**Background**

Our construction kits teach children from seven up to build and program small machines. The next kit needs a brick-built baseball batting robot for the table. The child builds it, presses one of three buttons, and a bat swings level and strikes a resting ball. Two lamps signal. Teachers also want the electronics in view.

**Goals**

- Strike a wooden ball of 25 mm and 5 g.
- Bat reach of at least 75 mm from its pivot; a half turn within one second.
- Stalled, the bat pushes with no more than 5 N at its tip. A hand may turn the powered bat back, or right round, without breaking it.
- The bat never reaches fingers on the buttons.
- One press cuts the power, whatever the program does.
- Children build it and take it apart without tools.

**Constraints**

- 20,000 a year.
- With cables plugged in and the bat parked, it stands on 200 x 200 mm and is at most 85 mm high, to suit the school's storage tray. At most 450 g with cells.
- 6 V from household cells, which only a tool can reach.
- Each button takes a 20 N press. The top takes 100 N above its supports, as when a brick is pressed on.
- It fits our bricks: 8 mm pitch, 9.6 mm brick height, studs 4.88 mm across and 1.8 mm high, cross holes of 4.9 mm, 5.8 mm above the base.
- Accessories connect by 6P4C modular plugs with three wires. One input stays free for our card reader.
- Indoor use; EN 71-1 and IEC 62115.
- Factory cost about 22 euros, with tooling spread over five years.
- We are a mid-sized toy maker with moulding, assembly and packing halls. Regional suppliers offer machining, casting, sheet metal, wire forming, rubber, printing, woodwork, additive manufacture, circuit assembly and catalogue components.

**Design reasoning**

**What the ball, the hand and the tray ask**

The ball weighs only 0.05 N, and the bat swings level, so its weight puts no torque on the drive. Speed and the child's hand size the drive. A half turn in a second needs more than 180 degrees a second. The 5 N limit allows 0.42 N m at that reach. The heaviest loads are a hand forcing the powered bat, 20 N on a button and 100 N on the top.

**The controller is the chassis**

A brick frame with a separate controller on it would work, but it adds bricks to every kit. The cost aim decides against it: the controller's case gets studs above and sockets below, and carries everything.

Four AA cells lie side by side in a bay 62.2 mm wide over its walls. Three stud columns at each end add 48 mm, which gives 14 studs, or 111.8 mm. The jacks fit over those end columns, four to an end. AAA cells would be smaller but hold less than half the charge.

Two brick feet lift the case 9.6 mm, so flat cables pass below, and the battery door opens between them. They reach 16 mm in front of the buttons' centres, so a press falls inside the support. The left foot runs on under the playing platform.

**The drive hangs behind**

On top of the controller, the drive would put the top of the bat's studs at 41.6 + 65.5 = 107 mm, over the 85 mm limit. Behind it, the same point is at 72.9 mm.

The drive hangs on two pins 48 mm apart. A beam, a brick, the servo block and another beam fill that span: 5.8 + 9.6 + 26.8 + 5.8 = 48 mm. That sets the block's width.

The platform is three 2 x 8 bricks. The bat's side runs 8.5 to 18.1 mm above its stud tops, and the ball, resting between four studs, has its centre at about 12 mm. The bat is a standard 1 x 10 beam, which saves a mould. Its circle ends 28 mm behind the button row.

That circle does cross the controller's own keys. A half turn that ended straight forward would carry the tip 19 mm above them, where it can strike a finger. So the half turn ends 45 degrees short of that, and reaches as much further round at the rear. At its front end the nearest key's edge lies 26.9 mm from the bat's middle line; less half the bat's width, 3.9 mm, that leaves 23 mm.

**A gear train that a hand can turn back**

A worm drive would be compact, but a hand can't turn it back. A ready-made hobby servo usually has an end stop, which a full turn would break. So we build a servo with spur gears and an endless potentiometer.

The 16 mm brushed motor runs at about 10,000 rpm on 5.3 V. Four meshes, 8:46, 10:44, 10:32 and 11:27, give 199 to 1 and 300 degrees a second.

- Stalled: 1.7 mN m x 199 x 0.66 efficiency = 0.22 N m, or 2.6 N at the tip. The rated 0.07 N m is far above the ball's need.
- Turned back by hand: the board limits the current to 0.6 A, so 1.8 mN m x 199 / 0.66 = 0.54 N m.
- Output teeth: 0.54 N m / 8.1 mm = 67 N. Over 5.7 mm of shared face at module 0.6, with a form factor of 0.3, that is 65 MPa. Moist glass-filled PA6 bears about 100.

Five axes in a row would span 39.6 mm before any gear radius, too long for a 42 mm case. The first three meshes therefore share a centre distance of 9.4 mm. The first and third gears run on one pin, and the second turns above the motor. The pins are hardened steel, 1.5 mm thick. The output turns in plain bores in the glass-filled PBT case.

A flatted shaft joins the output gear to the crank. The flats carry torque, and two narrow lands in each socket give the push fit. With two equal flats alone, a child could push the bat on back to front, and it would sweep over the keys. So one flat bears a ridge 0.4 mm high, both sockets have a groove for it, and the three parts fit together one way only.

**Buttons and lamps as bricks on end**

A block plus one 9.6 mm layer must span whole studs. A 14.4 mm block would give 24 mm, but a 13 mm jack, 2.1 mm sockets and a 1.2 mm roof already need 16.3 mm. At 22.4 mm, the pitch is 32 mm, and four pins hold the row. Switch and lamp blocks share one construction, with a jack below and a board above it.

**Moulds and materials**

At 20,000 kits, moulding suits nearly every plastic piece; machining or printing each one would cost too much time.

- Bricks are ABS from straight-pull tools. Beams need two slides for their holes.
- The controller cover and lamp blocks are clear PC, for the view and the light. The controller shell is tinted PC, so both halves shrink alike at their tongue joint.
- Pins are acetal, whose slotted prongs must spring.
- Battery contacts are stamped from stainless spring strip and nickel plated for soldering.

Motor, potentiometer, jacks, plugs, tactile switches, LEDs, gear pins and screws are bought.

**Power, boards and six cables**

Current passes a MOSFET against reversed cells and a resettable fuse. The red key toggles a flip-flop, whose MOSFET feeds all else without asking the program. The servo's board releases a stalled motor after a second, and a 0.25 A resettable fuse backs it up. The same board drives the bat only within its half turn, whatever the program asks, and keeps the motor off wherever a hand turns the bat beyond it.

Inputs are at the right and outputs at the left. Three switches, two lamps and the servo take six cables. The five with a plug at each end are wired pin 1 to pin 1; the servo's is soldered to its board. None crosses the moving joint. One input stays free.

**Factory first, then the child**

In the factory the contacts stand in the shell, the board drops over them and is soldered, and the upturned cover receives keys and shell. Four screws close it. The servo closes with four long screws; the switch and lamp blocks are welded and are replaced whole.

The child presses on feet, platform and beams, then pushes in the pins. Shaft, crank and bat go on while the servo stands on the table, because that push would rock the finished robot. Servo stack, front row and cables follow. New cells need one captive screw.

**Check against the brief**

- Ball, reach: met; the bat's face covers the ball's centre, and reach is 83.9 mm.
- Half turn: 0.6 s at running speed; starting and stopping to be tested.
- Tip force: met by calculation, 2.6 N.
- Forced bat: the teeth hold by calculation; to be tested. The shaft's flats aren't shown to hold: on the 2.9 mm that fit closely in the output gear, 540 N mm / (2.9 x 1.32²) = 107 MPa exceeds the 100 above. That fit must grow longer, unless the wider mouth proves to share the load. There is no slip clutch. Pushed rearward at the tip with 6.4 N, the bat loads one rear pin with 6.4 x 107 / 52 = 13 N. Its grip is an estimated 12 N, so the servo may unclip. A push nearer the hub frees it sooner still. So turning it back isn't met yet: the board's current limit must come down, or more pins must hold the servo. The pins' ramped lips let go at this pull whenever a child takes the robot apart, and the servo is pushed on again. Whether pins and cable stay whole when it is wrenched off is to be tested.
- Fingers on buttons: met at the three buttons, 28 mm clear, and by calculation at the controller's keys, the red one among them: the half turn ends 23 mm beside the nearest. A hand can turn the bat on over the keys, but there the motor stays off. That cut-off, how far a swinging bat runs on past its front end, and whether the low ridge also stops a crank that a child presses on hard the wrong way round, are to be tested.
- Power cut: planned through the red key's flip-flop; that circuit isn't drawn yet, nor are the servo board's current limit and cut-off; all must be drawn, then tested. There is no other emergency stop.
- Building without tools: pin and crank forces to be tested.
- Standing area: about 170 x 180 mm, met if the cables are tucked in. Height: met, 72.9 mm.
- Mass: an estimated 400 g of the 450 g allowed; to be weighed.
- 6 V, tool-only cells, bricks and plugs, free input, visible board: met.
- 20 N and 100 N presses, EN 71-1, IEC 62115: to be tested.
- Volume: moulding suits it, but the 1 x 4 beam alone needs 9 x 20,000 = 180,000 a year; mould and assembly capacity have to be worked out.
- Cost: not costed, so the 22 euros stay open until parts, labour and the moulds' share over 100,000 kits are added up. The controller as chassis, the beam as bat and the shared block construction serve it.

Two more weak spots remain. The platform overhangs by 48 mm, with four studs holding each brick; what push tears one loose must be calculated before release. The hub lies 29 mm outside the feet's support line; with the mass centre an estimated 45 mm inside it, 3.9 N x 45 / 29 = 6 N on the hub rocks the robot. It needs a foot 7.4 mm high under the servo, which isn't in the model yet.

design.py (build123d, millimetres) builds the pieces and their assembly, and ends with product, the parts list, where each made piece names the folder of its shop programs. Its other words: bodies: what moves as one, the first standing still; joins: how the copies of a body hold; joints: a tree, each at 0 in the pose drawn; couples: gears, screws, belts and cables; cables: drawn only; order: each copy with the way it comes from, and how far; show: about six seconds of the product at work; yearly: how many are made in a year; spec: the ratings, loads, sizes and flows of such a product; turn: leaves its place by turning; drives: what moves each axis; tools: tool points with their payload. Part 1 of 3:

FILE: design.py
"""Brick-built baseball batting robot: a controller that is also the chassis, one servo, a bat, three switches and two lamps."""
import math

from build123d import *


DRAFT, CHAMFER = 0.5, 0.3
RUNNING = 0.1  # play of the gears on their pins and of the output's journals, all from precision tools
GRIP, FINE_GRIP = 0.04, 0.01  # interference of pressed fits: round the insert, on thin steel pins

# Common stud and pin system, whose tools hold studs, tubes and holes to 0.01
PITCH, BRICK_H, PLATE_H, PLAY = 8, 9.6, 3.2, 0.2
STUD_D, STUD_H, STUD_BORE, LEAD_IN = 4.88, 1.8, 2.8, 0.2
BRICK_WALL, BRICK_ROOF, DIMPLE_D = 1.5, 1.2, 2.6
GATE_D, GATE_DEPTH, BRICK_GATES = 1.6, 0.3, [(s * 1.5 * PITCH, -s * PITCH / 2) for s in (-1, 1)]  # dimples that sink the stubs of pin gates
TUBE_D, TUBE_BORE, POST_D, RIB_T, SOCKET_H = 6.5, 4.4, 3.2, 1, 2.1
HOLE_D, HOLE_Z, CBORE_D, CBORE_H, BARREL_D = 4.9, 5.8, 6.2, 0.8, 6.8
PIN_D, PIN_L, PIN_BORE, PIN_COLLAR_D, PIN_COLLAR_L = 4.85, 15.8, 3.1, 6, 1.7
# The lips are narrow and ramped at 36 degrees both ways: a prong yields 0.34, and a pin goes in and out with about 12 N
PIN_LIP_D, PIN_LIP_W, PIN_LIP_AT, PIN_RAMP_L, PIN_NOSE_D, PIN_SLOT_W, PIN_SLOT_L = 5.5, 2.4, 7.3, 0.45, 4.7, 2, 6.7

# Crank and the output shaft that it is pushed on
CRANK_STUDS, CRANK_HUB_D, CRANK_HUB_H = 3, 7, 3
SHAFT_D, SHAFT_L = 4.3, 22.5
SHAFT_FLATS, SHAFT_SEAT, SHAFT_MOUTH = 3.4, 10.3, 7.4  # the socket grips below its mouth, in the thick journal
# Both sockets clear the shaft but for two narrow lands, which hold it with 10 to 20 N; the flats carry the torque
SOCKET_PLAY, FLATS_PLAY, LAND_W, CRANK_GRIP, OUTPUT_GRIP = 0.14, 0.04, 0.8, 0.03, 0.02
SHAFT_RIDGE_W, SHAFT_RIDGE_TOP, GROOVE_PLAY = 1, 2.1, 0.15  # a ridge on one flat, its top measured from the axis, lets the bat go on one way only

# Modular 6P4C jack and plug: mouth at x = 0, the plug enters along +x, contacts on the +z side
JACK_L, JACK_W, JACK_H, JACK_FOOT, JACK_DEPTH = 16.5, 12.2, 13, 1, 10.5
PLUG_W, PLUG_H, PLUG_L, PLUG_Z, PLUG_PLAY = 9.65, 6.6, 14, 1.9, 0.2
LATCH_W, LATCH_TAIL_W, LATCH_LIP = 6, 3.2, 1.5
JACK_PIN_D, JACK_PIN_HOLE, JACK_PEG_D, JACK_PEG_HOLE = 0.46, 0.8, 2.3, 2.4
JACK_PIN_PITCH, JACK_ROW, TOP_JACK_ROW, SIDE_JACK_ROW = 1.27, 2.54, 3.3, 12
JACK_PEGS = [(5, -4), (5, 4)]
JACK_PINS = [((k % 2) * JACK_ROW, (k - 1.5) * JACK_PIN_PITCH) for k in range(4)]
JACK_WINDOW_W, JACK_WINDOW_H = 10.4, 11.6
CORE_D = 2.1
BOARD_T, LEAD_OUT = 1.6, 0.8

# Tactile switch 6 x 6, surface mount
TACT_W, TACT_BODY_H, TACT_BUTTON_D, TACT_SPAN, TACT_PITCH, TACT_TRAVEL = 6, 3.5, 3.5, 9, 4.5, 0.25
KEY_TACT_H, BLOCK_TACT_H = 4.3, 9.5
FREE_PLAY = 0.5  # over a plunger or key that rests on its switch, so that no tolerance holds the switch down

# Controller: origin in the middle of its underside
CASE_NX, CASE_NY, CASE_H, CASE_SEAM, CASE_R = 14, 9, 32, 24, 4
CASE_L, CASE_W = CASE_NX * PITCH - PLAY, CASE_NY * PITCH - PLAY
CASE_WALL, CASE_ROOF, TONGUE_T, TONGUE_H = 2.45, 1.8, 1.05, 1.2
CASE_CEILING, CASE_FLOOR = CASE_H - CASE_ROOF, SOCKET_H + CASE_ROOF
END_COLUMNS, EDGE_ROWS = 3, 2
PANEL_L, PANEL_W, PANEL_DEPTH = 60.5, 36, 0.3
LABEL_X, LABEL_W, LABEL_L, LABEL_T, LABEL_R = -22.6, 7.8, 29, 0.3, 0.5
SOUND_X, SOUND_HOLE_D, SOUND_RINGS = -9.3, 1.1, [(2.3, 6), (4.5, 12)]
SOUNDER_D, SOUNDER_H, SOUNDER_PITCH = 12, 5.5, 5
ARROW_X, OBLONG_X, KEY_Y, KEY_L, ARROW_W, OBLONG_W, KEY_TOP, KEY_GAP = 3, 12, 8, 8, 5.4, 3.8, 33.1, 0.25
FRAME_X, FRAME_Y, FRAME_T, FRAME_POST_D, MAT_T, MAT_Z = (-1.2, 16), 14.7, 1, 2.6, 0.8, 28.7
RED_KEY_AT, RED_KEY_D, RED_FLANGE_D, RED_FLANGE_T, RED_STEM_D = (21.8, -KEY_Y), 7.6, 9.4, 1, 2.6
RED_FLANGE_Z = CASE_CEILING - FREE_PLAY - RED_FLANGE_T
KEYS = [(x, s * KEY_Y) for x in (ARROW_X, OBLONG_X) for s in (1, -1)]
KEY_CELL = (FRAME_X[1] - FRAME_X[0]) / 2 - FRAME_T
KEY_CELLS = [(sum(FRAME_X) / 2 + s * (KEY_CELL + FRAME_T) / 2, 0) for s in (-1, 1)]
MAIN_L, MAIN_W, MAIN_Z = 106.2, 66.2, CASE_SEAM - BOARD_T
PORT_X, PORT_YS, PORT_Z = 53.2, [(k - 1.5) * 2 * PITCH for k in range(4)], MAIN_Z - JACK_H / 2
BOARD_PEGS, BOARD_PEG_D, BOARD_PEG_L, BOARD_PEG_HOLE = [(s * x, sy * 31) for x in (23, 41) for s in (-1, 1) for sy in (-1, 1)], 1.5, 3.2, 1.8
CELL_D, CELL_L, CELL_PITCH, CELL_Z = 14.3, 50.3, 14.6, 9.4  # four AA cells (IEC LR6: 49.2 to 50.5 long, nub 5.5 across and 1 high)
CELLS = [((k - 1.5) * CELL_PITCH, -(-1) ** k) for k in range(4)]  # each cell's x, and the way along y that its plus end points
BAY_W, BAY_L, BAY_TOP, BAY_WALL, RIB_W = 59, 55.5, 16.8, 1.6, 1.2
BAY_ROOF, BAY_END = BAY_TOP + BAY_WALL, 27.6  # the end walls, where the contacts lie on them
CELL_ROOM, NUB_SLOT, NUB_GUARD, SIGN_Y, SIGN_L = 50.75, 6, 0.5, 15, 5
CASE_SCREWS = [(sx * CELL_PITCH, sy * 22) for sx in (-1, 1) for sy in (-1, 1)]
CASE_SCREW_D, CASE_SCREW_L, CASE_SCREW_HOLE, CASE_PILOT, CASE_BOSS_D = 2.2, 13, 2.5, 1.85, 5
DOOR_W, DOOR_BACK, DOOR_TAB_W, DOOR_TAB_L, DOOR_TAB_H = 64.4, 35.6, 12.4, 6.6, 5.8
DOOR_FRONT, DOOR_SCREW_Y, DOOR_SWING = -33, DOOR_BACK - DOOR_TAB_L / 2, 7
LUG_X, LUG_W, LUG_L, LUG_T = 16, 8, 2, 1
# The door's captive M2 screw is driven once through a narrow lip, in which its neck then runs free
DOOR_SCREW_D, DOOR_SCREW_L, DOOR_THREAD_L, DOOR_NECK_D, DOOR_HEAD_D, DOOR_HEAD_H = 2, 7, 3, 1.45, 4, 1.6
DOOR_SCREW_Z, DOOR_LIP_D, DOOR_LIP_T, INSERT_D, INSERT_L = DOOR_HEAD_H + 0.2, 1.65, 0.8, 3, 4
CONTACT_T, CONTACT_W, PLUS_W, PLUS_L, CONTACT_R = 0.25, 8, 5, 17, 1.8
CONTACT_ROOT, CONTACT_ROOT_W, CONTACT_PLAY = MAIN_Z - BAY_ROOF, 10.6, 0.05
CONTACT_TAB_X, CONTACT_TAB_W, CONTACT_TAB_L, CONTACT_HOLE = 1.7, 1.6, 2.6, 1.8
CONTACT_ARM, CONTACT_TIP, CONTACT_BENDS = 10.6, 3.6, (23, -68)
CONTACT_PRELOAD, CONTACT_SLOT = 9, 7  # degrees by which the free arm stands further in: 2.3 N on the shortest cell, 6.7 N on the longest; its slot in the bay's roof
CONTACT_CREST = CONTACT_T + (2 * CONTACT_R + CONTACT_T) * (1 - math.cos(math.radians(CONTACT_BENDS[0]))) + CONTACT_ARM * math.sin(math.radians(CONTACT_BENDS[0]))
CELL_Y = (CONTACT_CREST - CONTACT_T) / 2

# Switch and lamp blocks: origin in the middle of the underside, studs up, window or plunger at +x
SWITCH_N, LAMP_N, BLOCK_H, BLOCK_SEAM, BLOCK_WALL = 5, 4, 22.4, 6.25, 1.3
BLOCK_W, BLOCK_CEILING = 2 * PITCH - PLAY, BLOCK_H - BRICK_ROOF
BLOCK_JACK_Z, BLOCK_BOARD_W, BLOCK_BOARD_H = 13.8, 12.6, 13.6
BLOCK_SEAT = BLOCK_JACK_Z - JACK_H / 2
STACK_PLAY, CRUSH_H, CRUSH_L, CRUSH_Y = 0.45, 0.6, 3.8, 5.9  # jack and board together vary by 0.36 in length; two crush ribs take up the play
WELD_W, WELD_H = 0.6, 0.15  # the ultrasonic weld, which leaves the seam open as a shadow line
RIDGE_W, RIDGE_H, RIDGE_SLOPE = 0.6, 0.28, 45  # the energy director that melts down into it
BLOCK_RIM = BLOCK_SEAM + WELD_H
PLUNGER_Z, PLUNGER_D, PLUNGER_FLAT, PLUNGER_OUT, PLUNGER_GAP = 11.3, 8, 3.6, 4.1, 0.25
PLUNGER_STUD_D, PLUNGER_STUD_BORE, PLUNGER_FLANGE_D, PLUNGER_FLANGE_T, PLUNGER_STEM_D = 4.3, 2.3, 10, 1.2, 3.3
VENT_W, VENT_PITCH, VENT_END, VENT_LENGTHS = 1.4, 2.5, 21.1, (5.1, 4, 4, 5.1)
LENS_Z, LENS_D, LENS_DEPTH = 14.2, 9.2, 0.7
LED_D, LED_H, LED_PITCH, LED_XS = 3, 5.2, 2.54, (-2.6, 2.6)
RESISTOR_D, RESISTOR_L, RESISTOR_PITCH, RESISTOR_YS = 2.3, 6.3, 10.16, (-5.2, -2.7)
LEAD_D, LEAD_HOLE = 0.5, 0.8

# Servo: origin on the output's axis, level with the underside of its studded shells
SHELL_NX, SHELL_NY, SHELL_WALL, SHELL_Y, MOUNT_SPAN = 7, 5, 1.4, -12, 6 * PITCH
SHELL_T = (MOUNT_SPAN - BRICK_H) / 2 - HOLE_Z  # with one brick and two beams pressed home, the shells span the two rear pins
SHELL_H = SHELL_NY * PITCH
SHELL_PEG_D, SHELL_PEG_L, SHELL_PEGS = 1.8, 3, [(sx * 24.8, y) for sx in (-1, 1) for y in (-9, 16.7)]
SHELL_SCREWS, SHELL_SCREW_L, SHELL_SCREW_Z, SHELL_WELL_D = [(s * 25.05, PITCH / 2) for s in (-1, 1)], 16, 11.1, 3.3
SERVO_W, SERVO_L, SERVO_Y, SERVO_WALL, SERVO_R = 20, 42, -11, 1.1, 1.2
SERVO_PANEL_L, SERVO_TOP, SERVO_BOSS_D, SERVO_BOSS_H, WINDOW_GAP = 40, 39.9, 12.4, 1.1, 0.5
SERVO_BOTTOM, LOW_SEAM, DECK_Z, DECK_T, HIGH_SEAM, SERVO_STEP = 1.6, 4.9, 21.2, 1.5, 29, 38.2
DECK_TOP, SERVO_CEILING = DECK_Z + DECK_T, SERVO_TOP - 1.3
EAR_L, EAR_W, EAR_T = 55, 18, 2.5
SERVO_SCREWS = [(sx * 7.7, SERVO_Y + sy * 18.7) for sx in (-1, 1) for sy in (-1, 1)]
SERVO_SCREW_D, SERVO_SCREW_L, SERVO_SCREW_Z, SERVO_SCREW_HOLE, SERVO_PILOT, SERVO_COLUMN_D = 1.7, 30, 3.5, 1.9, 1.4, 3.8
TAB_T, TAB_L, TAB_H, TAB_PLAY, TAB_YS = 1.1, 2.2, 2.6, 0.05, (-5.4, -25.4)  # locate the three cases on each other before the pins enter
LEAD_Z, LEAD_SLOT_W, LEAD_ENDS, WIRE_D = 3.8, 6.6, (8.6, 20), 0.6
RELIEF_W, RELIEF_H, RELIEF_L, RELIEF_NECK_W, RELIEF_NECK_H = 11.6, 4.3, 4.2, 8.3, 3.9
RELIEF_Y = SHELL_Y + (SHELL_NX * PITCH - PLAY) / 2 - SHELL_WALL - 0.05
# Pinion teeth, wheel teeth, module and profile shift of the four meshes from the motor to the output, 199 to 1
MESHES = [(8, 46, 0.35, 0.4), (10, 44, 0.35, 0.35), (10, 32, 0.45, 0.3), (11, 27, 0.6, 0.25)]
PINION_ADDENDUM, WHEEL_ADDENDUM, TIP_CLEARANCE, BACKLASH, PRESSURE_ANGLE = 1.25, 0.78, 0.3, 0.2, 20  # in modules, and degrees
# The axes stand closer by the play through which the teeth push each gear away
CENTRES = [(pinion + wheel) * module / 2 - RUNNING / 2 for pinion, wheel, module, _ in MESHES]
MIDDLE_PIN_Y = -CENTRES[3]
MOTOR_Y, END_PIN_Y = MIDDLE_PIN_Y - CENTRES[0], MIDDLE_PIN_Y - CENTRES[1]
GEAR_PIN_D, PIN_BOSS_D, END_FLOAT = 1.5, 3.8, 0.1  # teeth, pins and journals are greased
GEAR_BORE = GEAR_PIN_D + RUNNING
PINS_TOP, MIDDLE_PIN_L, END_PIN_L, PIN_SEAT = 39, 20, 12, 3.9  # each pin is caught between two blind holes
MIDDLE_PIN_Z, END_PIN_Z = PINS_TOP - MIDDLE_PIN_L, PINS_TOP - END_PIN_L
PINION_Z, PINION_H, HOOD_D, HOOD_CEILING, HOOD_TOP = 22.8, 1.9, 7.2, 25.1, 26
FIRST_Z, SECOND_Z, THIRD_Z, GEARS_TOP = MIDDLE_PIN_Z + PIN_SEAT + END_FLOAT, 24.9, 27.6, 37.5
FIRST_FACE, SECOND_FACE, THIRD_FACE, OUTPUT_FACE, OUTPUT_Z, WEB_T = 1.5, 2.3, 3.9, 6, 27.3, 1.8
GEAR_GATE_R, SECOND_GATE_R, GEAR_GATE_D, GEAR_GATE_DEPTH, THIRD_GROOVE = 3.8, 5.4, 2, 0.4, (4.6, 10)  # the gates lie sunk, away from the thrust faces
OUTPUT_TOP, JOURNAL_D, JOURNAL_TOP, NECK_D = 47.9, 7, 42, 6.1
SPIGOT_D, HUB_D = 4.5, 5.5
MOTOR_THREAD_L = 2.5
MOTOR_D, MOTOR_L, MOTOR_BOSS_D, MOTOR_SHAFT_D, MOTOR_SHAFT_L = 16, 15, 5, 1, 3.5
MOTOR_FLAT, MOTOR_SCREW_X, MOTOR_SCREW_Z, MOTOR_TAB_X, MOTOR_TAB_HOLE = 0.35, 5.5, DECK_TOP - 0.3, 5, 1.5
# The potentiometer lies on the board and turns without end; its hollow shaft floats, so that it carries no load
POT_W, POT_L, POT_Y, POT_H, POT_BORE, POT_FLAT, POT_ROTOR_D, POT_FLOAT, POT_HOLE = 11, 12, -1, 2.1, 4, 1.5, 5.4, 0.25, 4.8
POT_LUGS, POT_PEGS, POT_PEG_D = [(k * 2.5, -6) for k in (-1, 0, 1)], [(s * 4.2, 3.6) for s in (-1, 1)], 0.8
LEAD_PADS = [(k * CORE_D, 6.9) for k in (-1, 0, 1)]
DRIVER_W, DRIVER_L, DRIVER_T, DRIVER_TONGUE_W, DRIVER_END, WIRE_HOLE = 14.8, 33, 1, 8.6, 8.3, 0.9
DRIVER_PEGS, DRIVER_PEG_D, DRIVER_PEG_HOLE, DRIVER_TOP = [(s * 5.7, -9) for s in (-1, 1)], 1.34, 1.4, LOW_SEAM + DRIVER_T

# The build
CASE_TOP = BRICK_H + CASE_H
FOOT_X, FOOT_FRONT = 6 * PITCH, -7.5 * PITCH
LEFT_FOOT_N, RIGHT_FOOT_N = 16, 12  # the left foot reaches under the platform and the right one up to the servo
PLATFORM_XS, PLATFORM_Y = [-6 * PITCH, -4 * PITCH, -2 * PITCH], 6.5 * PITCH
EDGE_Y, PIN_Z = CASE_NY * PITCH / 2, CASE_TOP + HOLE_Z
REAR_PIN_XS, FRONT_PIN_XS = (0, MOUNT_SPAN), [(k - 1.5) * (BRICK_H + BLOCK_H) for k in range(4)]
UPRIGHT_Z = PIN_Z - PITCH
AXIS_X, AXIS_Y, SERVO_Z = REAR_PIN_XS[0] + HOLE_Z + BRICK_H + SHELL_T, EDGE_Y + SHELL_NX * PITCH / 2 - SHELL_Y, PIN_Z - SHELL_H
BAT_ANGLE, BAT_MIDDLE, SWING = 212.3, 135, 180  # the half turn runs from 45 to 225 degrees, and so ends beside the controller's keys
POT_TURN = 90 - BAT_MIDDLE  # in the middle of the swing the potentiometer's flat faces its lugs, and its wiper stands at mid-track
CRANK_Z = OUTPUT_TOP + CRANK_HUB_H

BASE = (Align.CENTER, Align.CENTER, Align.MIN)
ORIGIN = [(0, 0)]


# ---- Features

def lean(height):
    return abs(height) * math.tan(math.radians(DRAFT))


def span(studs):
    return studs * PITCH - PLAY


def grid(nx, ny, x=0, y=0):
    return [(x + (i - (nx - 1) / 2) * PITCH, y + (j - (ny - 1) / 2) * PITCH) for i in range(nx) for j in range(ny)]


def stand(shape, z, height, at, mode):
    with Locations(*[Location((x, y, z), (180 if height < 0 else 0, 0, 0)) for x, y in at]):
        add(shape, mode=mode)


def slab(length, width, z, height, at=ORIGIN, radius=0, draft=DRAFT, mode=Mode.ADD, nose=0):
    """Rectangular pads or pockets that start at z and narrow by the draft, upward or (negative height) downward; nose chamfers the free end."""
    with BuildPart() as pad:
        with BuildSketch():
            RectangleRounded(length, width, radius) if radius else Rectangle(length, width)
        extrude(amount=abs(height), taper=draft)
        if nose:
            chamfer(top_edges(pad), nose)
    stand(pad.part, z, height, at, mode)


def peg(d, z, height, at=ORIGIN, draft=DRAFT, mode=Mode.ADD, nose=0):
    """Round bosses or holes, drawn like slab; with a negative draft they widen."""
    with BuildPart() as boss:
        if draft:
            Cone(d / 2, d / 2 - abs(height) * math.tan(math.radians(draft)), abs(height), align=BASE)
        else:
            Cylinder(d / 2, abs(height), align=BASE)
        if nose:
            chamfer(top_edges(boss), nose)
    stand(boss.part, z, height, at, mode)


def pocket(*sizes, **more):
    slab(*sizes, **more, mode=Mode.SUBTRACT)


def bore(*sizes, **more):
    peg(*sizes, **more, mode=Mode.SUBTRACT)


def lead_in(d, z, way, at=ORIGIN, size=CHAMFER):
    """The chamfered mouth of holes that run from z upward (way 1) or downward (-1)."""
    bore(d + 2 * size, z, way * (size + 0.1), at, 45)


def top_edges(builder):
    return builder.edges().group_by(Axis.Z)[-1]


def studs(z, at, hollow=False):
    with BuildPart() as stud:
        Cylinder(STUD_D / 2, STUD_H, align=BASE)
        chamfer(top_edges(stud), LEAD_IN)
        if hollow:
            Hole(STUD_BORE / 2)
    stand(stud.part, z, STUD_H, at, Mode.ADD)


def sockets(nx, ny, depth, x=0, radius=0):
    """The underside of a brick: each stud is gripped between the walls and the tubes or posts."""
    pocket(span(nx) - 2 * BRICK_WALL, span(ny) - 2 * BRICK_WALL, 0, depth, [(x, 0)], radius)
    if ny == 1:
        peg(POST_D, 0, depth, grid(nx - 1, 1, x), -DRAFT)
    else:
        peg(TUBE_D, 0, depth, grid(nx - 1, ny - 1, x), -DRAFT)
        bore(TUBE_BORE, 0, depth, grid(nx - 1, ny - 1, x))


def shaft_section(d=SHAFT_D, flats=SHAFT_FLATS):
    with BuildSketch() as section:
        Circle(d / 2)
        Rectangle(flats, 2 * d, mode=Mode.INTERSECT)
    return section.sketch


def socket_section(grip, wider=0):
    with BuildSketch() as section:
        add(shaft_section(SHAFT_D + SOCKET_PLAY + wider, SHAFT_FLATS + FLATS_PLAY + wider))
        Rectangle(LAND_W - wider, 2 * SHAFT_D, mode=Mode.SUBTRACT)
        add(shaft_section(SHAFT_D - grip + wider))
    return section.sketch


def socket_mouth(z, way):
    """The lead-in of a socket that runs from z upward (way 1) or downward (-1)."""
    mouth = shaft_section(SHAFT_D + SOCKET_PLAY + CHAMFER, SHAFT_FLATS + SOCKET_PLAY + CHAMFER)
    extrude(Plane((0, 0, z), (1, 0, 0), (0, 0, way)) * mouth, amount=2 * CHAMFER, taper=25, mode=Mode.SUBTRACT)


def ridge_groove(z, height):
    """A socket's groove for the shaft's ridge, on the side to which the crank points."""
    reach = SHAFT_RIDGE_TOP + GROOVE_PLAY
    pocket(reach, SHAFT_RIDGE_W + 2 * GROOVE_PLAY, z, height, [(reach / 2, 0)])


def flatted(d, flat, turn=0):
    """A circle with a flat that lies so far from its centre, on the -x side before the turn."""
    with BuildSketch() as outline:
        Circle(d / 2)
        with PolarLocations(flat + d / 2, 1, 180 + turn):
            Rectangle(d, d, mode=Mode.SUBTRACT)
    return outline.sketch


def raised(sketch, z, height, mode=Mode.ADD):
    extrude(sketch.moved(Pos(0, 0, z)), amount=height, dir=(0, 0, 1), mode=mode)


def teeth(count, module, shift, addendum, dedendum):
    """Involute spur teeth with rounded roots, the first on +x."""
    angle, pitch = math.radians(PRESSURE_ANGLE), count * module / 2
    base, tip, foot = pitch * math.cos(angle), pitch + module * addendum, pitch - module * dedendum
    involute = lambda r: math.tan(math.acos(base / r)) - math.acos(base / r)
    thickness = module * (math.pi / 2 + 2 * shift * math.tan(angle) - BACKLASH / 2)
    half = lambda r: thickness / (2 * pitch) + involute(pitch) - involute(max(r, base))
    point = lambda r, turn: (r * math.cos(turn), r * math.sin(turn))
    start, step = max(base, foot), 2 * math.pi / count
    with BuildLine() as tooth:
        for side in (-1, 1):
            ThreePointArc([point(r, side * half(r)) for r in (start, (start + tip) / 2, tip)])
            if foot < base:
                Line(point(foot, side * half(foot)), point(base, side * half(base)))
        Line(point(tip, -half(tip)), point(tip, half(tip)))
        ThreePointArc(point(foot, half(foot)), point(foot - module * TIP_CLEARANCE, step / 2), point(foot, step - half(foot)))
    with BuildSketch() as gear:
        add(Face(Wire([edge.rotate(Axis.Z, k * 360 / count) for k in range(count) for edge in tooth.edges()])))
    return gear.sketch


def pinion_teeth(mesh):
    count, _, module, shift = MESHES[mesh]
    return teeth(count, module, shift, PINION_ADDENDUM, WHEEL_ADDENDUM)


def wheel_teeth(mesh):
    _, count, module, shift = MESHES[mesh]
    return teeth(count, module, -shift, WHEEL_ADDENDUM, PINION_ADDENDUM)


# ---- Bricks, beams, pins and crank

def brick(nx, ny, gates=()):
    ceiling = BRICK_H - BRICK_ROOF
    with BuildPart() as part:
        slab(span(nx), span(ny), 0, BRICK_H)
        sockets(nx, ny, ceiling)
        if ny == 2:  # ribs tie every second tube to the walls
            ribs = [(x, side * 4.7) for x, _ in grid(nx - 1, 1)[1::2] for side in (-1, 1)]
            slab(RIB_T + 2 * lean(ceiling), 3.8, ceiling, SOCKET_H - ceiling, ribs)
        studs(BRICK_H, grid(nx, ny))
        bore(DIMPLE_D, ceiling, STUD_H, grid(nx, ny))
        if gates:
            bore(GATE_D, BRICK_H + STUD_H, -GATE_DEPTH, gates, 30)
    return part.part


def make_brick_2x16():
    return brick(LEFT_FOOT_N, 2)


def make_brick_2x12():
    return brick(RIGHT_FOOT_N, 2)


def make_brick_2x8():
    return brick(8, 2, BRICK_GATES)


def make_brick_2x4():
    return brick(4, 2)


def make_brick_1x4():
    return brick(4, 1)


def beam_holes(n, side, outside=0):
    """The halves of a beam's holes on one side, each with its counterbore and lead-in."""
    at = grid(n - 1, 1)
    with BuildPart() as holes:
        peg(CBORE_D, outside, -outside - CBORE_H, at, 0)
        peg(HOLE_D + 0.36, -CBORE_H, -2 * CHAMFER, at, 30)
        peg(HOLE_D, 0, -span(1) / 2, at, 0)
    return Plane((0, side * span(1) / 2, HOLE_Z), (1, 0, 0), (0, side, 0)) * holes.part


def beam(n):
    ceiling, holes = BRICK_H - BRICK_ROOF, [(x, HOLE_Z) for x, _ in grid(n - 1, 1)]
    with BuildPart() as part:
        slab(span(n), span(1), 0, BRICK_H)
        sockets(n, 1, ceiling)
        with BuildSketch(Plane.XZ):
            with Locations(*holes):
                Circle(BARREL_D / 2)
                Rectangle(BARREL_D, ceiling - HOLE_Z, align=(Align.CENTER, Align.MIN))
        extrude(amount=span(1) / 2 - BRICK_WALL / 2, both=True)
        for side in (-1, 1):
            add(beam_holes(n, side), mode=Mode.SUBTRACT)
        studs(BRICK_H, grid(n, 1), hollow=True)
    return part.part


def make_beam_1x4():
    return beam(4)


def make_beam_1x10():
    return beam(10)


def make_pin():
    end, shank, collar, nose = PIN_L / 2, PIN_D / 2, PIN_COLLAR_L / 2, PIN_NOSE_D / 2
    with BuildPart() as pin:
        with BuildSketch():
            Polygon((PIN_LIP_AT - PIN_RAMP_L, PIN_BORE / 2), (end, PIN_BORE / 2), (end, nose), (PIN_LIP_AT + 0.05, PIN_LIP_D / 2), (PIN_LIP_AT, PIN_LIP_D / 2),
                    (PIN_LIP_AT - PIN_RAMP_L, shank), align=None)
            mirror(about=Plane.YZ)
        revolve(axis=Axis.X)
        Box(PIN_L, 2 * PIN_LIP_D, PIN_LIP_W, mode=Mode.INTERSECT)  # the lips stand out only where the prongs can yield
        with BuildSketch():
            Polygon((0, PIN_BORE / 2), (end, PIN_BORE / 2), (end, nose - 0.05), (end - CHAMFER, shank), (collar, shank), (collar, PIN_COLLAR_D / 2), (0, PIN_COLLAR_D / 2), align=None)
            mirror(about=Plane.YZ)
        revolve(axis=Axis.X)
        with BuildSketch():
            with Locations((-end, 0), (end, 0)):
                SlotOverall(2 * PIN_SLOT_L, PIN_SLOT_W)
        extrude(amount=PIN_D, both=True, mode=Mode.SUBTRACT)
    return pin.part


def make_crank():
    arm = CRANK_STUDS * PITCH
    with BuildPart() as crank:
        with BuildSketch():
            with Locations((arm / 2, 0)):
                SlotCenterToCenter(arm, span(1))
        extrude(amount=PLATE_H, taper=DRAFT)
        with BuildSketch():
            with Locations(((arm + PITCH) / 2, 0)):
                SlotCenterToCenter(arm - PITCH, span(1) - 2 * BRICK_WALL)
        extrude(amount=SOCKET_H, mode=Mode.SUBTRACT)
        peg(POST_D, 0, SOCKET_H, grid(CRANK_STUDS - 1, 1, (arm + PITCH) / 2), 0)
        studs(PLATE_H, grid(CRANK_STUDS, 1, (arm + PITCH) / 2), hollow=True)
        peg(CRANK_HUB_D, 0, -CRANK_HUB_H)
        raised(socket_section(CRANK_GRIP), -CRANK_HUB_H, CRANK_HUB_H + PLATE_H, Mode.SUBTRACT)
        socket_mouth(-CRANK_HUB_H, 1)
        ridge_groove(-CRANK_HUB_H, CRANK_HUB_H + PLATE_H)
    return crank.part


def make_output_shaft():
    with BuildPart() as shaft:
        extrude(Plane((0, 0, 0), (0, 0, 1), (1, 0, 0)) * shaft_section(), amount=SHAFT_L / 2, both=True)
        chamfer([edge for end in (0, -1) for edge in shaft.faces().sort_by(Axis.X)[end].edges()], CHAMFER)
        slab(SHAFT_L - 4 * CHAMFER, SHAFT_RIDGE_W, 0, SHAFT_RIDGE_TOP)  # its square ends stop a shaft or crank that is turned half round
    return shaft.part


# ---- Controller

DOOR_WAY = DOOR_FRONT - PLAY
DOOR_LUGS, DOOR_SCREW = [(s * LUG_X, DOOR_WAY + LUG_L / 2) for s in (-1, 1)], [(0, DOOR_SCREW_Y)]


def cell_ends(poles, inset, across=(0,)):
    """Spots at the cells' plus (1) or minus (-1) ends, inset from the bay's wall."""
    return [(x + a, pole * way * (BAY_END - inset)) for pole in poles for x, way in CELLS for a in across]


def shell_room():
    rim = CASE_SEAM + TONGUE_H
    with BuildPart() as room:
        slab(CASE_L - 2 * CASE_WALL, CASE_W - 2 * CASE_WALL, rim, CASE_FLOOR - rim, radius=CASE_R - CASE_WALL)
    return room.part


def jack_windows(side, outside=0):
    with BuildPart() as windows:
        with BuildSketch(Plane.YZ.offset(side * (CASE_L / 2 + outside))):
            with Locations(*[(y, PORT_Z) for y in PORT_YS]):
                Rectangle(JACK_WINDOW_W, JACK_WINDOW_H)
        extrude(amount=-side * (outside + CASE_WALL + 0.5))
    return windows.part


def battery_bay():
    """The bay's room from below, with all that holds the cells and their contacts."""
    stop, guard, slot = 2 * BAY_END - CONTACT_T - CELL_ROOM, CONTACT_T + NUB_GUARD, CONTACT_W + 0.6
    beside = lambda gap: [s * (gap + RIB_W) / 2 for s in (-1, 1)]
    pocket(BAY_W, BAY_L, 0, BAY_TOP, radius=0.8)
    slab(RIB_W, 32, BAY_TOP, -4, [(k * CELL_PITCH, 0) for k in (-1, 0, 1)])
    # at the minus end two ribs stop the cell before the spring yields; at the plus end two shoulders let only the nub reach the contact
    slab(RIB_W, stop + 1, BAY_TOP, -12, cell_ends([-1], (stop - 1) / 2, beside(slot)), nose=CHAMFER)
    slab(RIB_W, guard + 1, BAY_TOP, -12, cell_ends([1], (guard - 1) / 2, beside(NUB_SLOT)), nose=CHAMFER)
    pocket(slot, CONTACT_SLOT, BAY_TOP, BAY_WALL, cell_ends([-1], CONTACT_SLOT / 2), draft=0)
    pocket(NUB_SLOT, 2, BAY_TOP, BAY_WALL, cell_ends([1], 1), draft=0)
    # each contact's root stands on the roof, between a post behind it and two ribs in front
    slab(NUB_SLOT, RIB_W, BAY_ROOF, CONTACT_ROOT - 0.2, cell_ends([-1, 1], -RIB_W / 2), nose=CHAMFER)
    slab(RIB_W, 1.6, BAY_ROOF, CONTACT_ROOT - 0.2, cell_ends([-1, 1], CONTACT_T + CONTACT_PLAY + 0.8, beside(slot)), nose=CHAMFER)
    # plus and minus signs
    pocket(SIGN_L, RIB_W, BAY_TOP, 0.3, cell_ends([-1, 1], BAY_END - SIGN_Y), draft=0)
    pocket(RIB_W, SIGN_L, BAY_TOP, 0.3, cell_ends([1], BAY_END - SIGN_Y), draft=0)


def make_controller_shell():
    socket_x, tab_y = (CASE_NX - END_COLUMNS) * PITCH / 2, DOOR_BACK - DOOR_TAB_L - PLAY
    with BuildPart() as shell:
        slab(CASE_L, CASE_W, CASE_SEAM, -CASE_SEAM, radius=CASE_R)
        fillet(shell.edges().group_by(Axis.Z)[0], 0.5)
        inset = CASE_WALL - TONGUE_T
        slab(CASE_L - 2 * inset, CASE_W - 2 * inset, CASE_SEAM, TONGUE_H, radius=CASE_R - inset, nose=CHAMFER)
        add(shell_room(), mode=Mode.SUBTRACT)
        for side in (-1, 1):
            sockets(END_COLUMNS, CASE_NY, SOCKET_H, side * socket_x, 2.3)
        slab(BAY_W + 2 * BAY_WALL, BAY_L + 2 * BAY_WALL, CASE_FLOOR, BAY_ROOF - CASE_FLOOR, radius=BAY_WALL + 0.5)
        slab(DOOR_TAB_W + 2 * (PLAY + BAY_WALL), DOOR_TAB_L, CASE_FLOOR, DOOR_TAB_H + BAY_WALL - CASE_FLOOR, [(0, DOOR_SCREW_Y - 1)])
        peg(2 * INSERT_D + 0.6, DOOR_TAB_H, INSERT_L + 0.5, DOOR_SCREW)
        battery_bay()
        peg(CASE_BOSS_D + 0.6, BAY_ROOF, MAIN_Z - BAY_ROOF, CASE_SCREWS)
        bore(CASE_SCREW_HOLE, BAY_TOP, MAIN_Z - BAY_TOP, CASE_SCREWS, -DRAFT)
        # door way and the notch for the door's tab, both open to the rear
        pocket(DOOR_W + 2 * PLAY, CASE_W, 0, SOCKET_H, [(0, DOOR_WAY + CASE_W / 2)], draft=0)
        pocket(DOOR_TAB_W + 2 * PLAY, 2 * DOOR_TAB_L, SOCKET_H, DOOR_TAB_H - SOCKET_H, [(0, tab_y + DOOR_TAB_L)])
        # the door swings on two lugs at the front, its edge rising into a relief
        pocket(DOOR_W + 2 * PLAY, LUG_L + 0.6, SOCKET_H, 0.4, [(0, DOOR_WAY + LUG_L / 2 + 0.3)], draft=0)
        slab(LUG_W, LUG_L, 0, LUG_T, DOOR_LUGS, draft=0)
        pocket(LUG_W, LUG_L, SOCKET_H, CASE_ROOF, DOOR_LUGS, draft=0)
        bore(INSERT_D - GRIP, DOOR_TAB_H, INSERT_L + 0.5, DOOR_SCREW, 0)
        lead_in(INSERT_D - GRIP, DOOR_TAB_H, 1, DOOR_SCREW)
        # ribs that carry the jacks and take the push of the plugs
        slab(RIB_W, CASE_W - CASE_WALL, CASE_FLOOR, MAIN_Z - JACK_H - CASE_FLOOR, [(s * (PORT_X - JACK_L / 2), 0) for s in (-1, 1)])
        slab(1.4, CASE_W - CASE_WALL, CASE_FLOOR, PORT_Z - CASE_FLOOR, [(s * (PORT_X - JACK_L - 0.8), 0) for s in (-1, 1)])
        # ribs on the long walls, tied to the bay, carry the board, and their pegs locate it
        slab(BOARD_PEG_D + 0.4, 3.6, CASE_FLOOR, MAIN_Z - CASE_FLOOR, [(x, y + math.copysign(1.05, y)) for x, y in BOARD_PEGS])
        slab(BOARD_PEG_D + 0.4, 2.4, CASE_FLOOR, MAIN_Z - 0.2 - CASE_FLOOR, [(x, y - math.copysign(1.6, y)) for x, y in BOARD_PEGS if abs(x) < BAY_W / 2])
        peg(BOARD_PEG_D, MAIN_Z - 0.5, BOARD_PEG_L + 0.5, BOARD_PEGS, nose=0.4)
        for side in (-1, 1):
            add(jack_windows(side), mode=Mode.SUBTRACT)
    return shell.part


def key_outlines(grow=0):
    with BuildSketch() as keys:
        for side in (-1, 1):
            with Locations(Location((ARROW_X, side * KEY_Y), 90 - side * 90)):
                Polygon((-ARROW_W / 2 + 0.5, -KEY_L / 2 + 0.5), (ARROW_W / 2 - 0.5, -KEY_L / 2 + 0.5), (0, KEY_L / 2 - 0.5), align=None)
        offset(amount=0.5 + grow)
        with Locations(*KEYS[2:]):
            RectangleRounded(OBLONG_W + 2 * grow, KEY_L + 2 * grow, 1.6 + grow)
    return keys.sketch


def make_controller_cover():
    panel = CASE_H - PANEL_DEPTH
    inner = set(grid(CASE_NX - 2 * END_COLUMNS, CASE_NY - 2 * EDGE_ROWS))
    rebate, guide = CASE_WALL - TONGUE_T - 0.08, RED_FLANGE_D / 2 + KEY_GAP
    with BuildPart() as cover:
        slab(CASE_L, CASE_W, CASE_SEAM, CASE_H - CASE_SEAM, radius=CASE_R)
        fillet(top_edges(cover), 0.6)
        pocket(CASE_L - 2 * CASE_ROOF, CASE_W - 2 * CASE_ROOF, CASE_SEAM, CASE_CEILING - CASE_SEAM, radius=CASE_R - CASE_ROOF)
        pocket(CASE_L - 2 * rebate, CASE_W - 2 * rebate, CASE_SEAM, TONGUE_H + 0.2, radius=CASE_R - rebate)
        studs(CASE_H, [spot for spot in grid(CASE_NX, CASE_NY) if spot not in inner])
        pocket(PANEL_L, PANEL_W, CASE_H, -PANEL_DEPTH, radius=1.5)
        pocket(LABEL_W + 0.4, LABEL_L + 0.4, panel, -LABEL_T, [(LABEL_X, 0)], 0.6)
        peg(CASE_BOSS_D, CASE_CEILING, CASE_SEAM - CASE_CEILING, CASE_SCREWS)
        bore(CASE_PILOT, CASE_SEAM, CASE_CEILING - CASE_SEAM + 0.3, CASE_SCREWS)
        with BuildSketch(Plane.XY.offset(CASE_CEILING)):  # guide round the red key, open toward the keypad
            with Locations((RED_KEY_AT[0] - guide, RED_KEY_AT[1])):
                SlotCenterToCenter(2 * guide, 2 * (guide + 1.4))
                SlotCenterToCenter(2 * guide, 2 * guide, mode=Mode.SUBTRACT)
            with Locations((FRAME_X[1] + FRAME_POST_D / 2 + KEY_GAP, RED_KEY_AT[1])):
                Rectangle(4 * guide, 4 * guide, align=(Align.MAX, Align.CENTER), mode=Mode.SUBTRACT)
        extrude(amount=-2.4)
        slab(KEY_CELL - 2 * KEY_GAP, FRAME_T, CASE_CEILING, -0.5, KEY_CELLS)  # ribs between the rows of keys
        with BuildSketch(Plane.XY.offset(CASE_CEILING)):
            add(key_outlines(KEY_GAP))
            with Locations(RED_KEY_AT):
                Circle(RED_KEY_D / 2 + KEY_GAP)
            with Locations((SOUND_X, 0)):
                Circle(SOUND_HOLE_D / 2)
                for radius, count in SOUND_RINGS:
                    with PolarLocations(radius, count):
                        Circle(SOUND_HOLE_D / 2)
        extrude(amount=CASE_ROOF, mode=Mode.SUBTRACT)
        # lead-ins for the keys, which are laid into the upturned cover
        extrude(Pos(0, 0, CASE_CEILING) * key_outlines(KEY_GAP + CHAMFER), amount=CHAMFER + 0.1, dir=(0, 0, 1), taper=45, mode=Mode.SUBTRACT)
        lead_in(RED_KEY_D + 2 * KEY_GAP, CASE_CEILING, 1, [RED_KEY_AT])
        lead_in(CASE_PILOT, CASE_SEAM, 1, CASE_SCREWS)
    return cover.part


def make_keypad():
    middle, width, mat_top = sum(FRAME_X) / 2, FRAME_X[1] - FRAME_X[0], MAT_Z + MAT_T
    with BuildPart() as keypad:
        slab(width + FRAME_T, 2 * FRAME_Y + FRAME_T, MAT_Z, CASE_CEILING - MAT_Z, [(middle, 0)], draft=0)
        pocket(KEY_CELL, 2 * FRAME_Y - FRAME_T, mat_top, CASE_CEILING - mat_top, KEY_CELLS, draft=0)
        peg(FRAME_POST_D, CASE_SEAM, CASE_CEILING - CASE_SEAM, [(x, s * FRAME_Y) for x in FRAME_X for s in (-1, 1)], 0)
        raised(key_outlines(), mat_top, KEY_TOP - mat_top)
        fillet(top_edges(keypad), 0.3)
        peg(2.6, MAT_Z, CASE_SEAM + KEY_TACT_H - MAT_Z, KEYS, 0)  # a nub over each switch
    return keypad.part


def make_red_key():
    shoulder, ceiling = RED_FLANGE_Z + RED_FLANGE_T, KEY_TOP - 1.4
    with BuildPart() as key:
        peg(RED_FLANGE_D, RED_FLANGE_Z, RED_FLANGE_T, draft=0)
        peg(RED_KEY_D, shoulder, KEY_TOP - shoulder)
        fillet(top_edges(key), 0.5)
        bore(RED_KEY_D - 2.6, RED_FLANGE_Z, ceiling - RED_FLANGE_Z)
        peg(RED_STEM_D, ceiling, CASE_SEAM + KEY_TACT_H - ceiling)
    return key.part


def make_label():
    with BuildPart() as label:
        slab(LABEL_W, LABEL_L, 0, LABEL_T, radius=LABEL_R, draft=0)
    return label.part


def make_battery_door():
    lip = DOOR_SCREW_Z + DOOR_LIP_T
    with BuildPart() as door:
        slab(DOOR_W, DOOR_BACK - DOOR_FRONT, SOCKET_H, -SOCKET_H, [(0, (DOOR_BACK + DOOR_FRONT) / 2)], 0.6)
        slab(DOOR_TAB_W, DOOR_TAB_L, SOCKET_H, DOOR_TAB_H - SOCKET_H, DOOR_SCREW, nose=CHAMFER)
        pocket(2, DOOR_TAB_L - 2.4, DOOR_TAB_H, SOCKET_H - DOOR_TAB_H, [(s * 4, DOOR_SCREW_Y) for s in (-1, 1)])
        pocket(LUG_W + 0.6, 2 * LUG_L + 0.4, 0, LUG_T + 0.05, [(s * LUG_X, DOOR_FRONT) for s in (-1, 1)])
        pocket(20, 1.2, 0, 0.4, [(0, DOOR_SCREW_Y - 8 - 2.5 * k) for k in range(4)], 0.5)  # thumb grip
        # the head lies sunk; above the lip is room for the whole thread
        bore(DOOR_HEAD_D + 0.4, 0, DOOR_SCREW_Z, DOOR_SCREW)
        bore(DOOR_LIP_D, DOOR_SCREW_Z, DOOR_LIP_T, DOOR_SCREW, 0)
        bore(DOOR_SCREW_D + 0.3, lip, DOOR_TAB_H - lip, DOOR_SCREW, -DRAFT)
    return door.part


def contact_root():
    """The wide root that the shell holds, and its two solder tabs; the board's underside lies on y = 0."""
    with BuildSketch() as root:
        Rectangle(CONTACT_ROOT_W, CONTACT_ROOT, align=(Align.CENTER, Align.MIN))
        with Locations(*[(s * CONTACT_TAB_X, 0) for s in (-1, 1)]):
            Rectangle(CONTACT_TAB_W, CONTACT_TAB_L, align=(Align.CENTER, Align.MAX))
    return root.sketch


def make_battery_contact():
    """The spring for a cell's minus end, as the cell holds it."""
    rise, fall = CONTACT_BENDS
    with BuildPart() as contact:
        with BuildSketch(Plane.YZ):
            with BuildLine():
                root = Line((0, CONTACT_T / 2), (CONTACT_ROOT + CONTACT_T, CONTACT_T / 2))
                knee = JernArc(root @ 1, root % 1, CONTACT_R + CONTACT_T / 2, rise)
                arm = PolarLine(knee @ 1, CONTACT_ARM, rise)
                crest = JernArc(arm @ 1, arm % 1, CONTACT_R + CONTACT_T / 2, fall)
                PolarLine(crest @ 1, CONTACT_TIP, rise + fall)
            trace(line_width=CONTACT_T)
        extrude(amount=CONTACT_W / 2, both=True)
        raised(contact_root(), 0, CONTACT_T)
    return contact.part


def make_plus_contact():
    with BuildPart() as contact:
        with BuildSketch():
            add(contact_root())
            Rectangle(PLUS_W, PLUS_L, align=(Align.CENTER, Align.MIN))
        extrude(amount=CONTACT_T)
    return contact.part


def port_spots(side, y, spots):
    """Where the given spots of the jack at that end of the main board lie on it."""
    return [(side * (PORT_X - a), y - side * b) for a, b in spots]


SIDE_JACK_PINS = [(SIDE_JACK_ROW + row, y) for row, y in JACK_PINS]
MINUS_TABS, PLUS_TABS = (cell_ends([pole], CONTACT_T / 2, (-CONTACT_TAB_X, CONTACT_TAB_X)) for pole in (-1, 1))
SOUNDER_PINS = [(0, s * SOUNDER_PITCH / 2) for s in (-1, 1)]


def board(length, width, thickness, centre, radius, holes):
    with BuildPart() as part:
        with BuildSketch():
            with Locations(centre):
                RectangleRounded(length, width, radius)
            for d, spots in holes:
                with Locations(*spots):
                    Circle(d / 2, mode=Mode.SUBTRACT)
        extrude(amount=thickness)
    return part.part


def make_main_board():
    at_ports = lambda spots: [spot for side in (-1, 1) for y in PORT_YS for spot in port_spots(side, y, spots)]
    return board(MAIN_L, MAIN_W, BOARD_T, (0, 0), 2, [
        (CASE_SCREW_HOLE, CASE_SCREWS), (BOARD_PEG_HOLE, BOARD_PEGS), (CONTACT_HOLE, MINUS_TABS + PLUS_TABS), (JACK_PIN_HOLE, at_ports(SIDE_JACK_PINS)),
        (JACK_PEG_HOLE, at_ports(JACK_PEGS)), (LEAD_HOLE, [(SOUND_X + x, y) for x, y in SOUNDER_PINS])])


# ---- Switch and lamp blocks

def block_jack_x(n):
    return -span(n) / 2 + BLOCK_WALL + 0.15


def block_board_x(n):
    return block_jack_x(n) + JACK_L + JACK_FOOT


def block_body(n):
    """The studded upper part, open below, with a notch for the plug and ribs that back the board."""
    backing = block_board_x(n) + BOARD_T + STACK_PLAY
    with BuildPart() as body:
        slab(span(n), BLOCK_W, BLOCK_RIM, BLOCK_H - BLOCK_RIM)
        pocket(span(n) - 2 * BLOCK_WALL, BLOCK_W - 2 * BLOCK_WALL, BLOCK_RIM, BLOCK_CEILING - BLOCK_RIM)
        pocket(2 * BLOCK_WALL + 1, JACK_WINDOW_W, BLOCK_RIM, BLOCK_JACK_Z + JACK_WINDOW_H / 2 - BLOCK_RIM, [(-span(n) / 2, 0)])
        slab(RIB_W, 2, BLOCK_CEILING, BLOCK_SEAT + 0.2 - BLOCK_CEILING, [(backing + RIB_W / 2, s * (BLOCK_W / 2 - BLOCK_WALL)) for s in (-1, 1)], nose=CHAMFER)
        with BuildSketch(Plane.XY.offset(BLOCK_CEILING)):
            with Locations(*[(backing, s * CRUSH_Y) for s in (-1, 1)]):
                RegularPolygon(CRUSH_H, 4)
        extrude(amount=-CRUSH_L, taper=5)
        studs(BLOCK_H, grid(n, 2), hollow=True)
    return body.part


def weld_seam(n, width, height, slope):
    """A ridge under the middle of the body's wall, which stops short of the plug's notch."""
    with BuildPart() as seam:
        slab(span(n) - BLOCK_WALL + width, BLOCK_W - BLOCK_WALL + width, BLOCK_SEAM, height, draft=slope)
        pocket(span(n) - BLOCK_WALL - width, BLOCK_W - BLOCK_WALL - width, BLOCK_SEAM, height, draft=-slope)
        pocket(2 * BLOCK_WALL + 1, JACK_WINDOW_W + 0.6, BLOCK_SEAM, height, [(-span(n) / 2, 0)], draft=0)
    return seam.part


def block_base(n, welded=True):
    """The lower part: sockets below, and tabs above that locate the body and carry jack and board. It is moulded with the energy director, and drawn as welded."""
    end, side = span(n) / 2 - BLOCK_WALL - 0.05, BLOCK_W / 2 - BLOCK_WALL - 0.05
    with BuildPart() as base:
        slab(span(n), BLOCK_W, BLOCK_SEAM, -BLOCK_SEAM)
        sockets(n, 2, SOCKET_H)
        pocket(2 * end - 0.4, 2 * side - 0.4, BLOCK_SEAM, PLATE_H - BLOCK_SEAM)
        tabs = [(x, s * (side - 0.6)) for x in (1.5 - end, block_board_x(n), end - 1.5) for s in (-1, 1)]
        slab(3, 1.2, PLATE_H, BLOCK_SEAT - PLATE_H, tabs, nose=LEAD_IN)
        add(weld_seam(n, WELD_W, WELD_H, 0) if welded else weld_seam(n, RIDGE_W, RIDGE_H, RIDGE_SLOPE))
    return base.part


def end_face(n, z):
    """A plane on the block's +x end: its x runs across the block, its y toward the studs."""
    return Plane.YZ.offset(span(n) / 2).shift_origin((span(n) / 2, 0, z))

def switch_openings():
    with BuildSketch() as openings:
        add(flatted(PLUNGER_D + 2 * PLUNGER_GAP, PLUNGER_FLAT + PLUNGER_GAP, 90))
        for k, length in enumerate(VENT_LENGTHS):
            with Locations(((k - 1.5) * VENT_PITCH, VENT_END - length / 2 - PLUNGER_Z)):
                SlotOverall(length, VENT_W, rotation=90)
    return openings.sketch


def make_switch_body():
    with BuildPart() as body:
        add(block_body(SWITCH_N))
        extrude(end_face(SWITCH_N, PLUNGER_Z) * switch_openings(), amount=-2 * BLOCK_WALL, mode=Mode.SUBTRACT)
    return body.part


def make_switch_base():
    return block_base(SWITCH_N)


PLUNGER_X = span(SWITCH_N) / 2 - BLOCK_WALL - lean(BLOCK_H - BLOCK_SEAM) - FREE_PLAY


def make_plunger():
    """The flange's upper face lies on z = 0."""
    top = span(SWITCH_N) / 2 + PLUNGER_OUT - PLUNGER_X
    tip = block_board_x(SWITCH_N) + BOARD_T + BLOCK_TACT_H - PLUNGER_X
    with BuildPart() as plunger:
        peg(PLUNGER_D, 0, top)
        fillet(top_edges(plunger), 0.7)
        pocket(PLUNGER_D, 2, top, -top, [(0, -PLUNGER_FLAT - 1 + lean(top))])
        raised(flatted(PLUNGER_FLANGE_D, PLUNGER_FLAT + 0.3, 90), 0, -PLUNGER_FLANGE_T)
        peg(PLUNGER_STUD_D, top, STUD_H, draft=0)
        chamfer(top_edges(plunger), LEAD_IN)
        bore(PLUNGER_STUD_BORE, top + STUD_H, -STUD_H)
        bore(PLUNGER_STEM_D + 1.9, -PLUNGER_FLANGE_T, top + PLUNGER_FLANGE_T - BRICK_WALL)
        peg(PLUNGER_STEM_D, top - BRICK_WALL, tip - top + BRICK_WALL)
    return plunger.part


LENS_R = (LENS_D ** 2 / 4 + LENS_DEPTH ** 2) / (2 * LENS_DEPTH)


def lens_dish():
    with BuildPart() as dish:
        with BuildSketch(Plane.XZ):
            with BuildLine():
                RadiusArc((0, -LENS_DEPTH), (LENS_D / 2, 0), -LENS_R)
                Polyline((LENS_D / 2, 0), (0, 0), (0, -LENS_DEPTH))
            make_face()
        revolve(axis=Axis.Z)
    return end_face(LAMP_N, LENS_Z) * dish.part


def make_lamp_body():
    with BuildPart() as body:
        add(block_body(LAMP_N))
        slab(1.2, LENS_D - 2, BLOCK_CEILING, LENS_Z - LENS_D / 2 - BLOCK_CEILING, [(span(LAMP_N) / 2 - BLOCK_WALL, 0)])  # backs the lens
        add(lens_dish(), mode=Mode.SUBTRACT)
    return body.part


def make_lamp_base():
    return block_base(LAMP_N)


TOP_JACK_PINS = [(y, TOP_JACK_ROW + row) for row, y in JACK_PINS]
BLOCK_BOARD_CENTRE = (0, (BLOCK_BOARD_H - JACK_H) / 2)
LED_SPOTS = [(x, LENS_Z - BLOCK_JACK_Z) for x in LED_XS]
LED_LEADS = [(x + s * LED_PITCH / 2, y) for x, y in LED_SPOTS for s in (-1, 1)]
RESISTOR_LEADS = [(s * RESISTOR_PITCH / 2, y) for y in RESISTOR_YS for s in (-1, 1)]
BLOCK_TACT_AT = (0, PLUNGER_Z - BLOCK_JACK_Z)


def make_switch_board():
    return board(BLOCK_BOARD_W, BLOCK_BOARD_H, BOARD_T, BLOCK_BOARD_CENTRE, 1, [(JACK_PIN_HOLE, TOP_JACK_PINS)])


def make_lamp_board():
    return board(BLOCK_BOARD_W, BLOCK_BOARD_H, BOARD_T, BLOCK_BOARD_CENTRE, 1, [(JACK_PIN_HOLE, TOP_JACK_PINS), (LEAD_HOLE, LED_LEADS + RESISTOR_LEADS)])


# ---- Servo

def servo_shell(side):
    """One studded half, its seam on z = 0 and its y upward; the output's end lies toward side * x."""
    length, height, depth = span(SHELL_NX), span(SHELL_NY), SHELL_T - SHELL_WALL
    ends = lambda z: [(s * length / 2, z - SHELL_H / 2) for s in (-1, 1)]
    with BuildPart() as shell:
        slab(length, height, 0, SHELL_T, radius=0.5)
        fillet(top_edges(shell), 0.3)
        pocket(length - 2 * SHELL_WALL, height - 2 * SHELL_WALL, 0, depth)
        pocket(SERVO_PANEL_L + 2 * WINDOW_GAP, 2 * SHELL_WALL + 0.6, 0, SERVO_W / 2 + WINDOW_GAP, [(0, height / 2)])
        pocket(2 * SHELL_WALL + 0.6, EAR_T + 0.2, 0, EAR_W / 2 + 0.2, ends(HIGH_SEAM + EAR_T / 2))
        pocket(2 * SHELL_WALL + 0.6, RELIEF_NECK_H + 0.1, 0, RELIEF_NECK_W / 2, ends(LEAD_Z))  # the lead may leave at either end
        # ribs that hold the servo's case
        slab(1.2, height - 6, depth, SERVO_W / 2 + 0.1 - depth, [(s * 14, 0) for s in (-1, 1)])
        slab(1.2, 10, depth, -6, [(side * (SERVO_Y - SHELL_Y + s * (SERVO_L / 2 + 0.7)), 0) for s in (-1, 1)])
        # four pegs locate the halves and two screws, sunk between the studs, hold them together
        if side > 0:
            slab(4, 4, depth, -depth, SHELL_PEGS)
            bore(SHELL_PEG_D + 0.15, 0, depth, SHELL_PEGS)
            slab(5.2, 5.2, depth, -depth, SHELL_SCREWS)
            bore(SERVO_SCREW_HOLE + 0.1, 0, SHELL_SCREW_Z, SHELL_SCREWS)
            bore(SHELL_WELL_D, SHELL_T, SHELL_SCREW_Z - SHELL_T, SHELL_SCREWS, 0)
        else:
            slab(4, 2.2, depth, -depth, SHELL_PEGS)
            peg(SHELL_PEG_D, 0, -SHELL_PEG_L, SHELL_PEGS)
            chamfer(shell.edges().group_by(Axis.Z)[0], 0.3)
            slab(4, 4, depth, -depth, SHELL_SCREWS)
            bore(SERVO_PILOT, 0, depth, SHELL_SCREWS)
        studs(SHELL_T, grid(SHELL_NX, SHELL_NY), hollow=True)
    return shell.part


def make_servo_shell_right():
    return servo_shell(1)


def make_servo_shell_left():
    return servo_shell(-1)


def jacket(start, end, z):
    """A straight length of flat cable along y."""
    with BuildPart() as cable:
        with BuildSketch(Plane((0, start, z), (1, 0, 0), (0, 1, 0))):
            SlotOverall(3 * CORE_D, CORE_D)
        extrude(amount=end - start)
    return cable.part


def make_strain_relief():
    # moulded on to the lead; its shoulder, on y = 0, bears on the inside of the shells' end wall and its neck fills their notch
    with BuildPart() as relief:
        slab(RELIEF_W, RELIEF_L, 0, RELIEF_H / 2, [(0, -RELIEF_L / 2)], 0.6)
        slab(RELIEF_NECK_W, 2 * SHELL_WALL, 0, RELIEF_NECK_H / 2)
        mirror(about=Plane.XY)
        add(jacket(-RELIEF_L, SHELL_WALL, 0), mode=Mode.SUBTRACT)
    return relief.part


SERVO_MIDDLE = [(0, SERVO_Y)]
MIDDLE_PIN, END_PIN, MOTOR_AT = [(0, MIDDLE_PIN_Y)], [(0, END_PIN_Y)], [(0, MOTOR_Y)]
MOTOR_SCREWS = [(s * MOTOR_SCREW_X, MOTOR_Y) for s in (-1, 1)]
MOTOR_TABS = [(s * MOTOR_TAB_X, MOTOR_Y) for s in (-1, 1)]
FIRST_WHEEL_ROOM = (MESHES[0][1] + 3) * MESHES[0][2]
OUTPUT_FACE_Z, END_BOSS_TOP = OUTPUT_Z + OUTPUT_FACE, END_PIN_Z + PIN_SEAT
SECOND_SEAT = END_BOSS_TOP + END_FLOAT - SECOND_Z
ROOM_W, ROOM_L, SERVO_TAPER = SERVO_W - 2 * SERVO_WALL, SERVO_L - 2 * SERVO_WALL, 2 * lean(HIGH_SEAM - LOW_SEAM)


def along_walls(room, ys):
    """Spots for tabs that lie just inside the side walls of a room so wide."""
    return [(s * ((room - TAB_T) / 2 - TAB_PLAY), y) for s in (-1, 1) for y in ys]
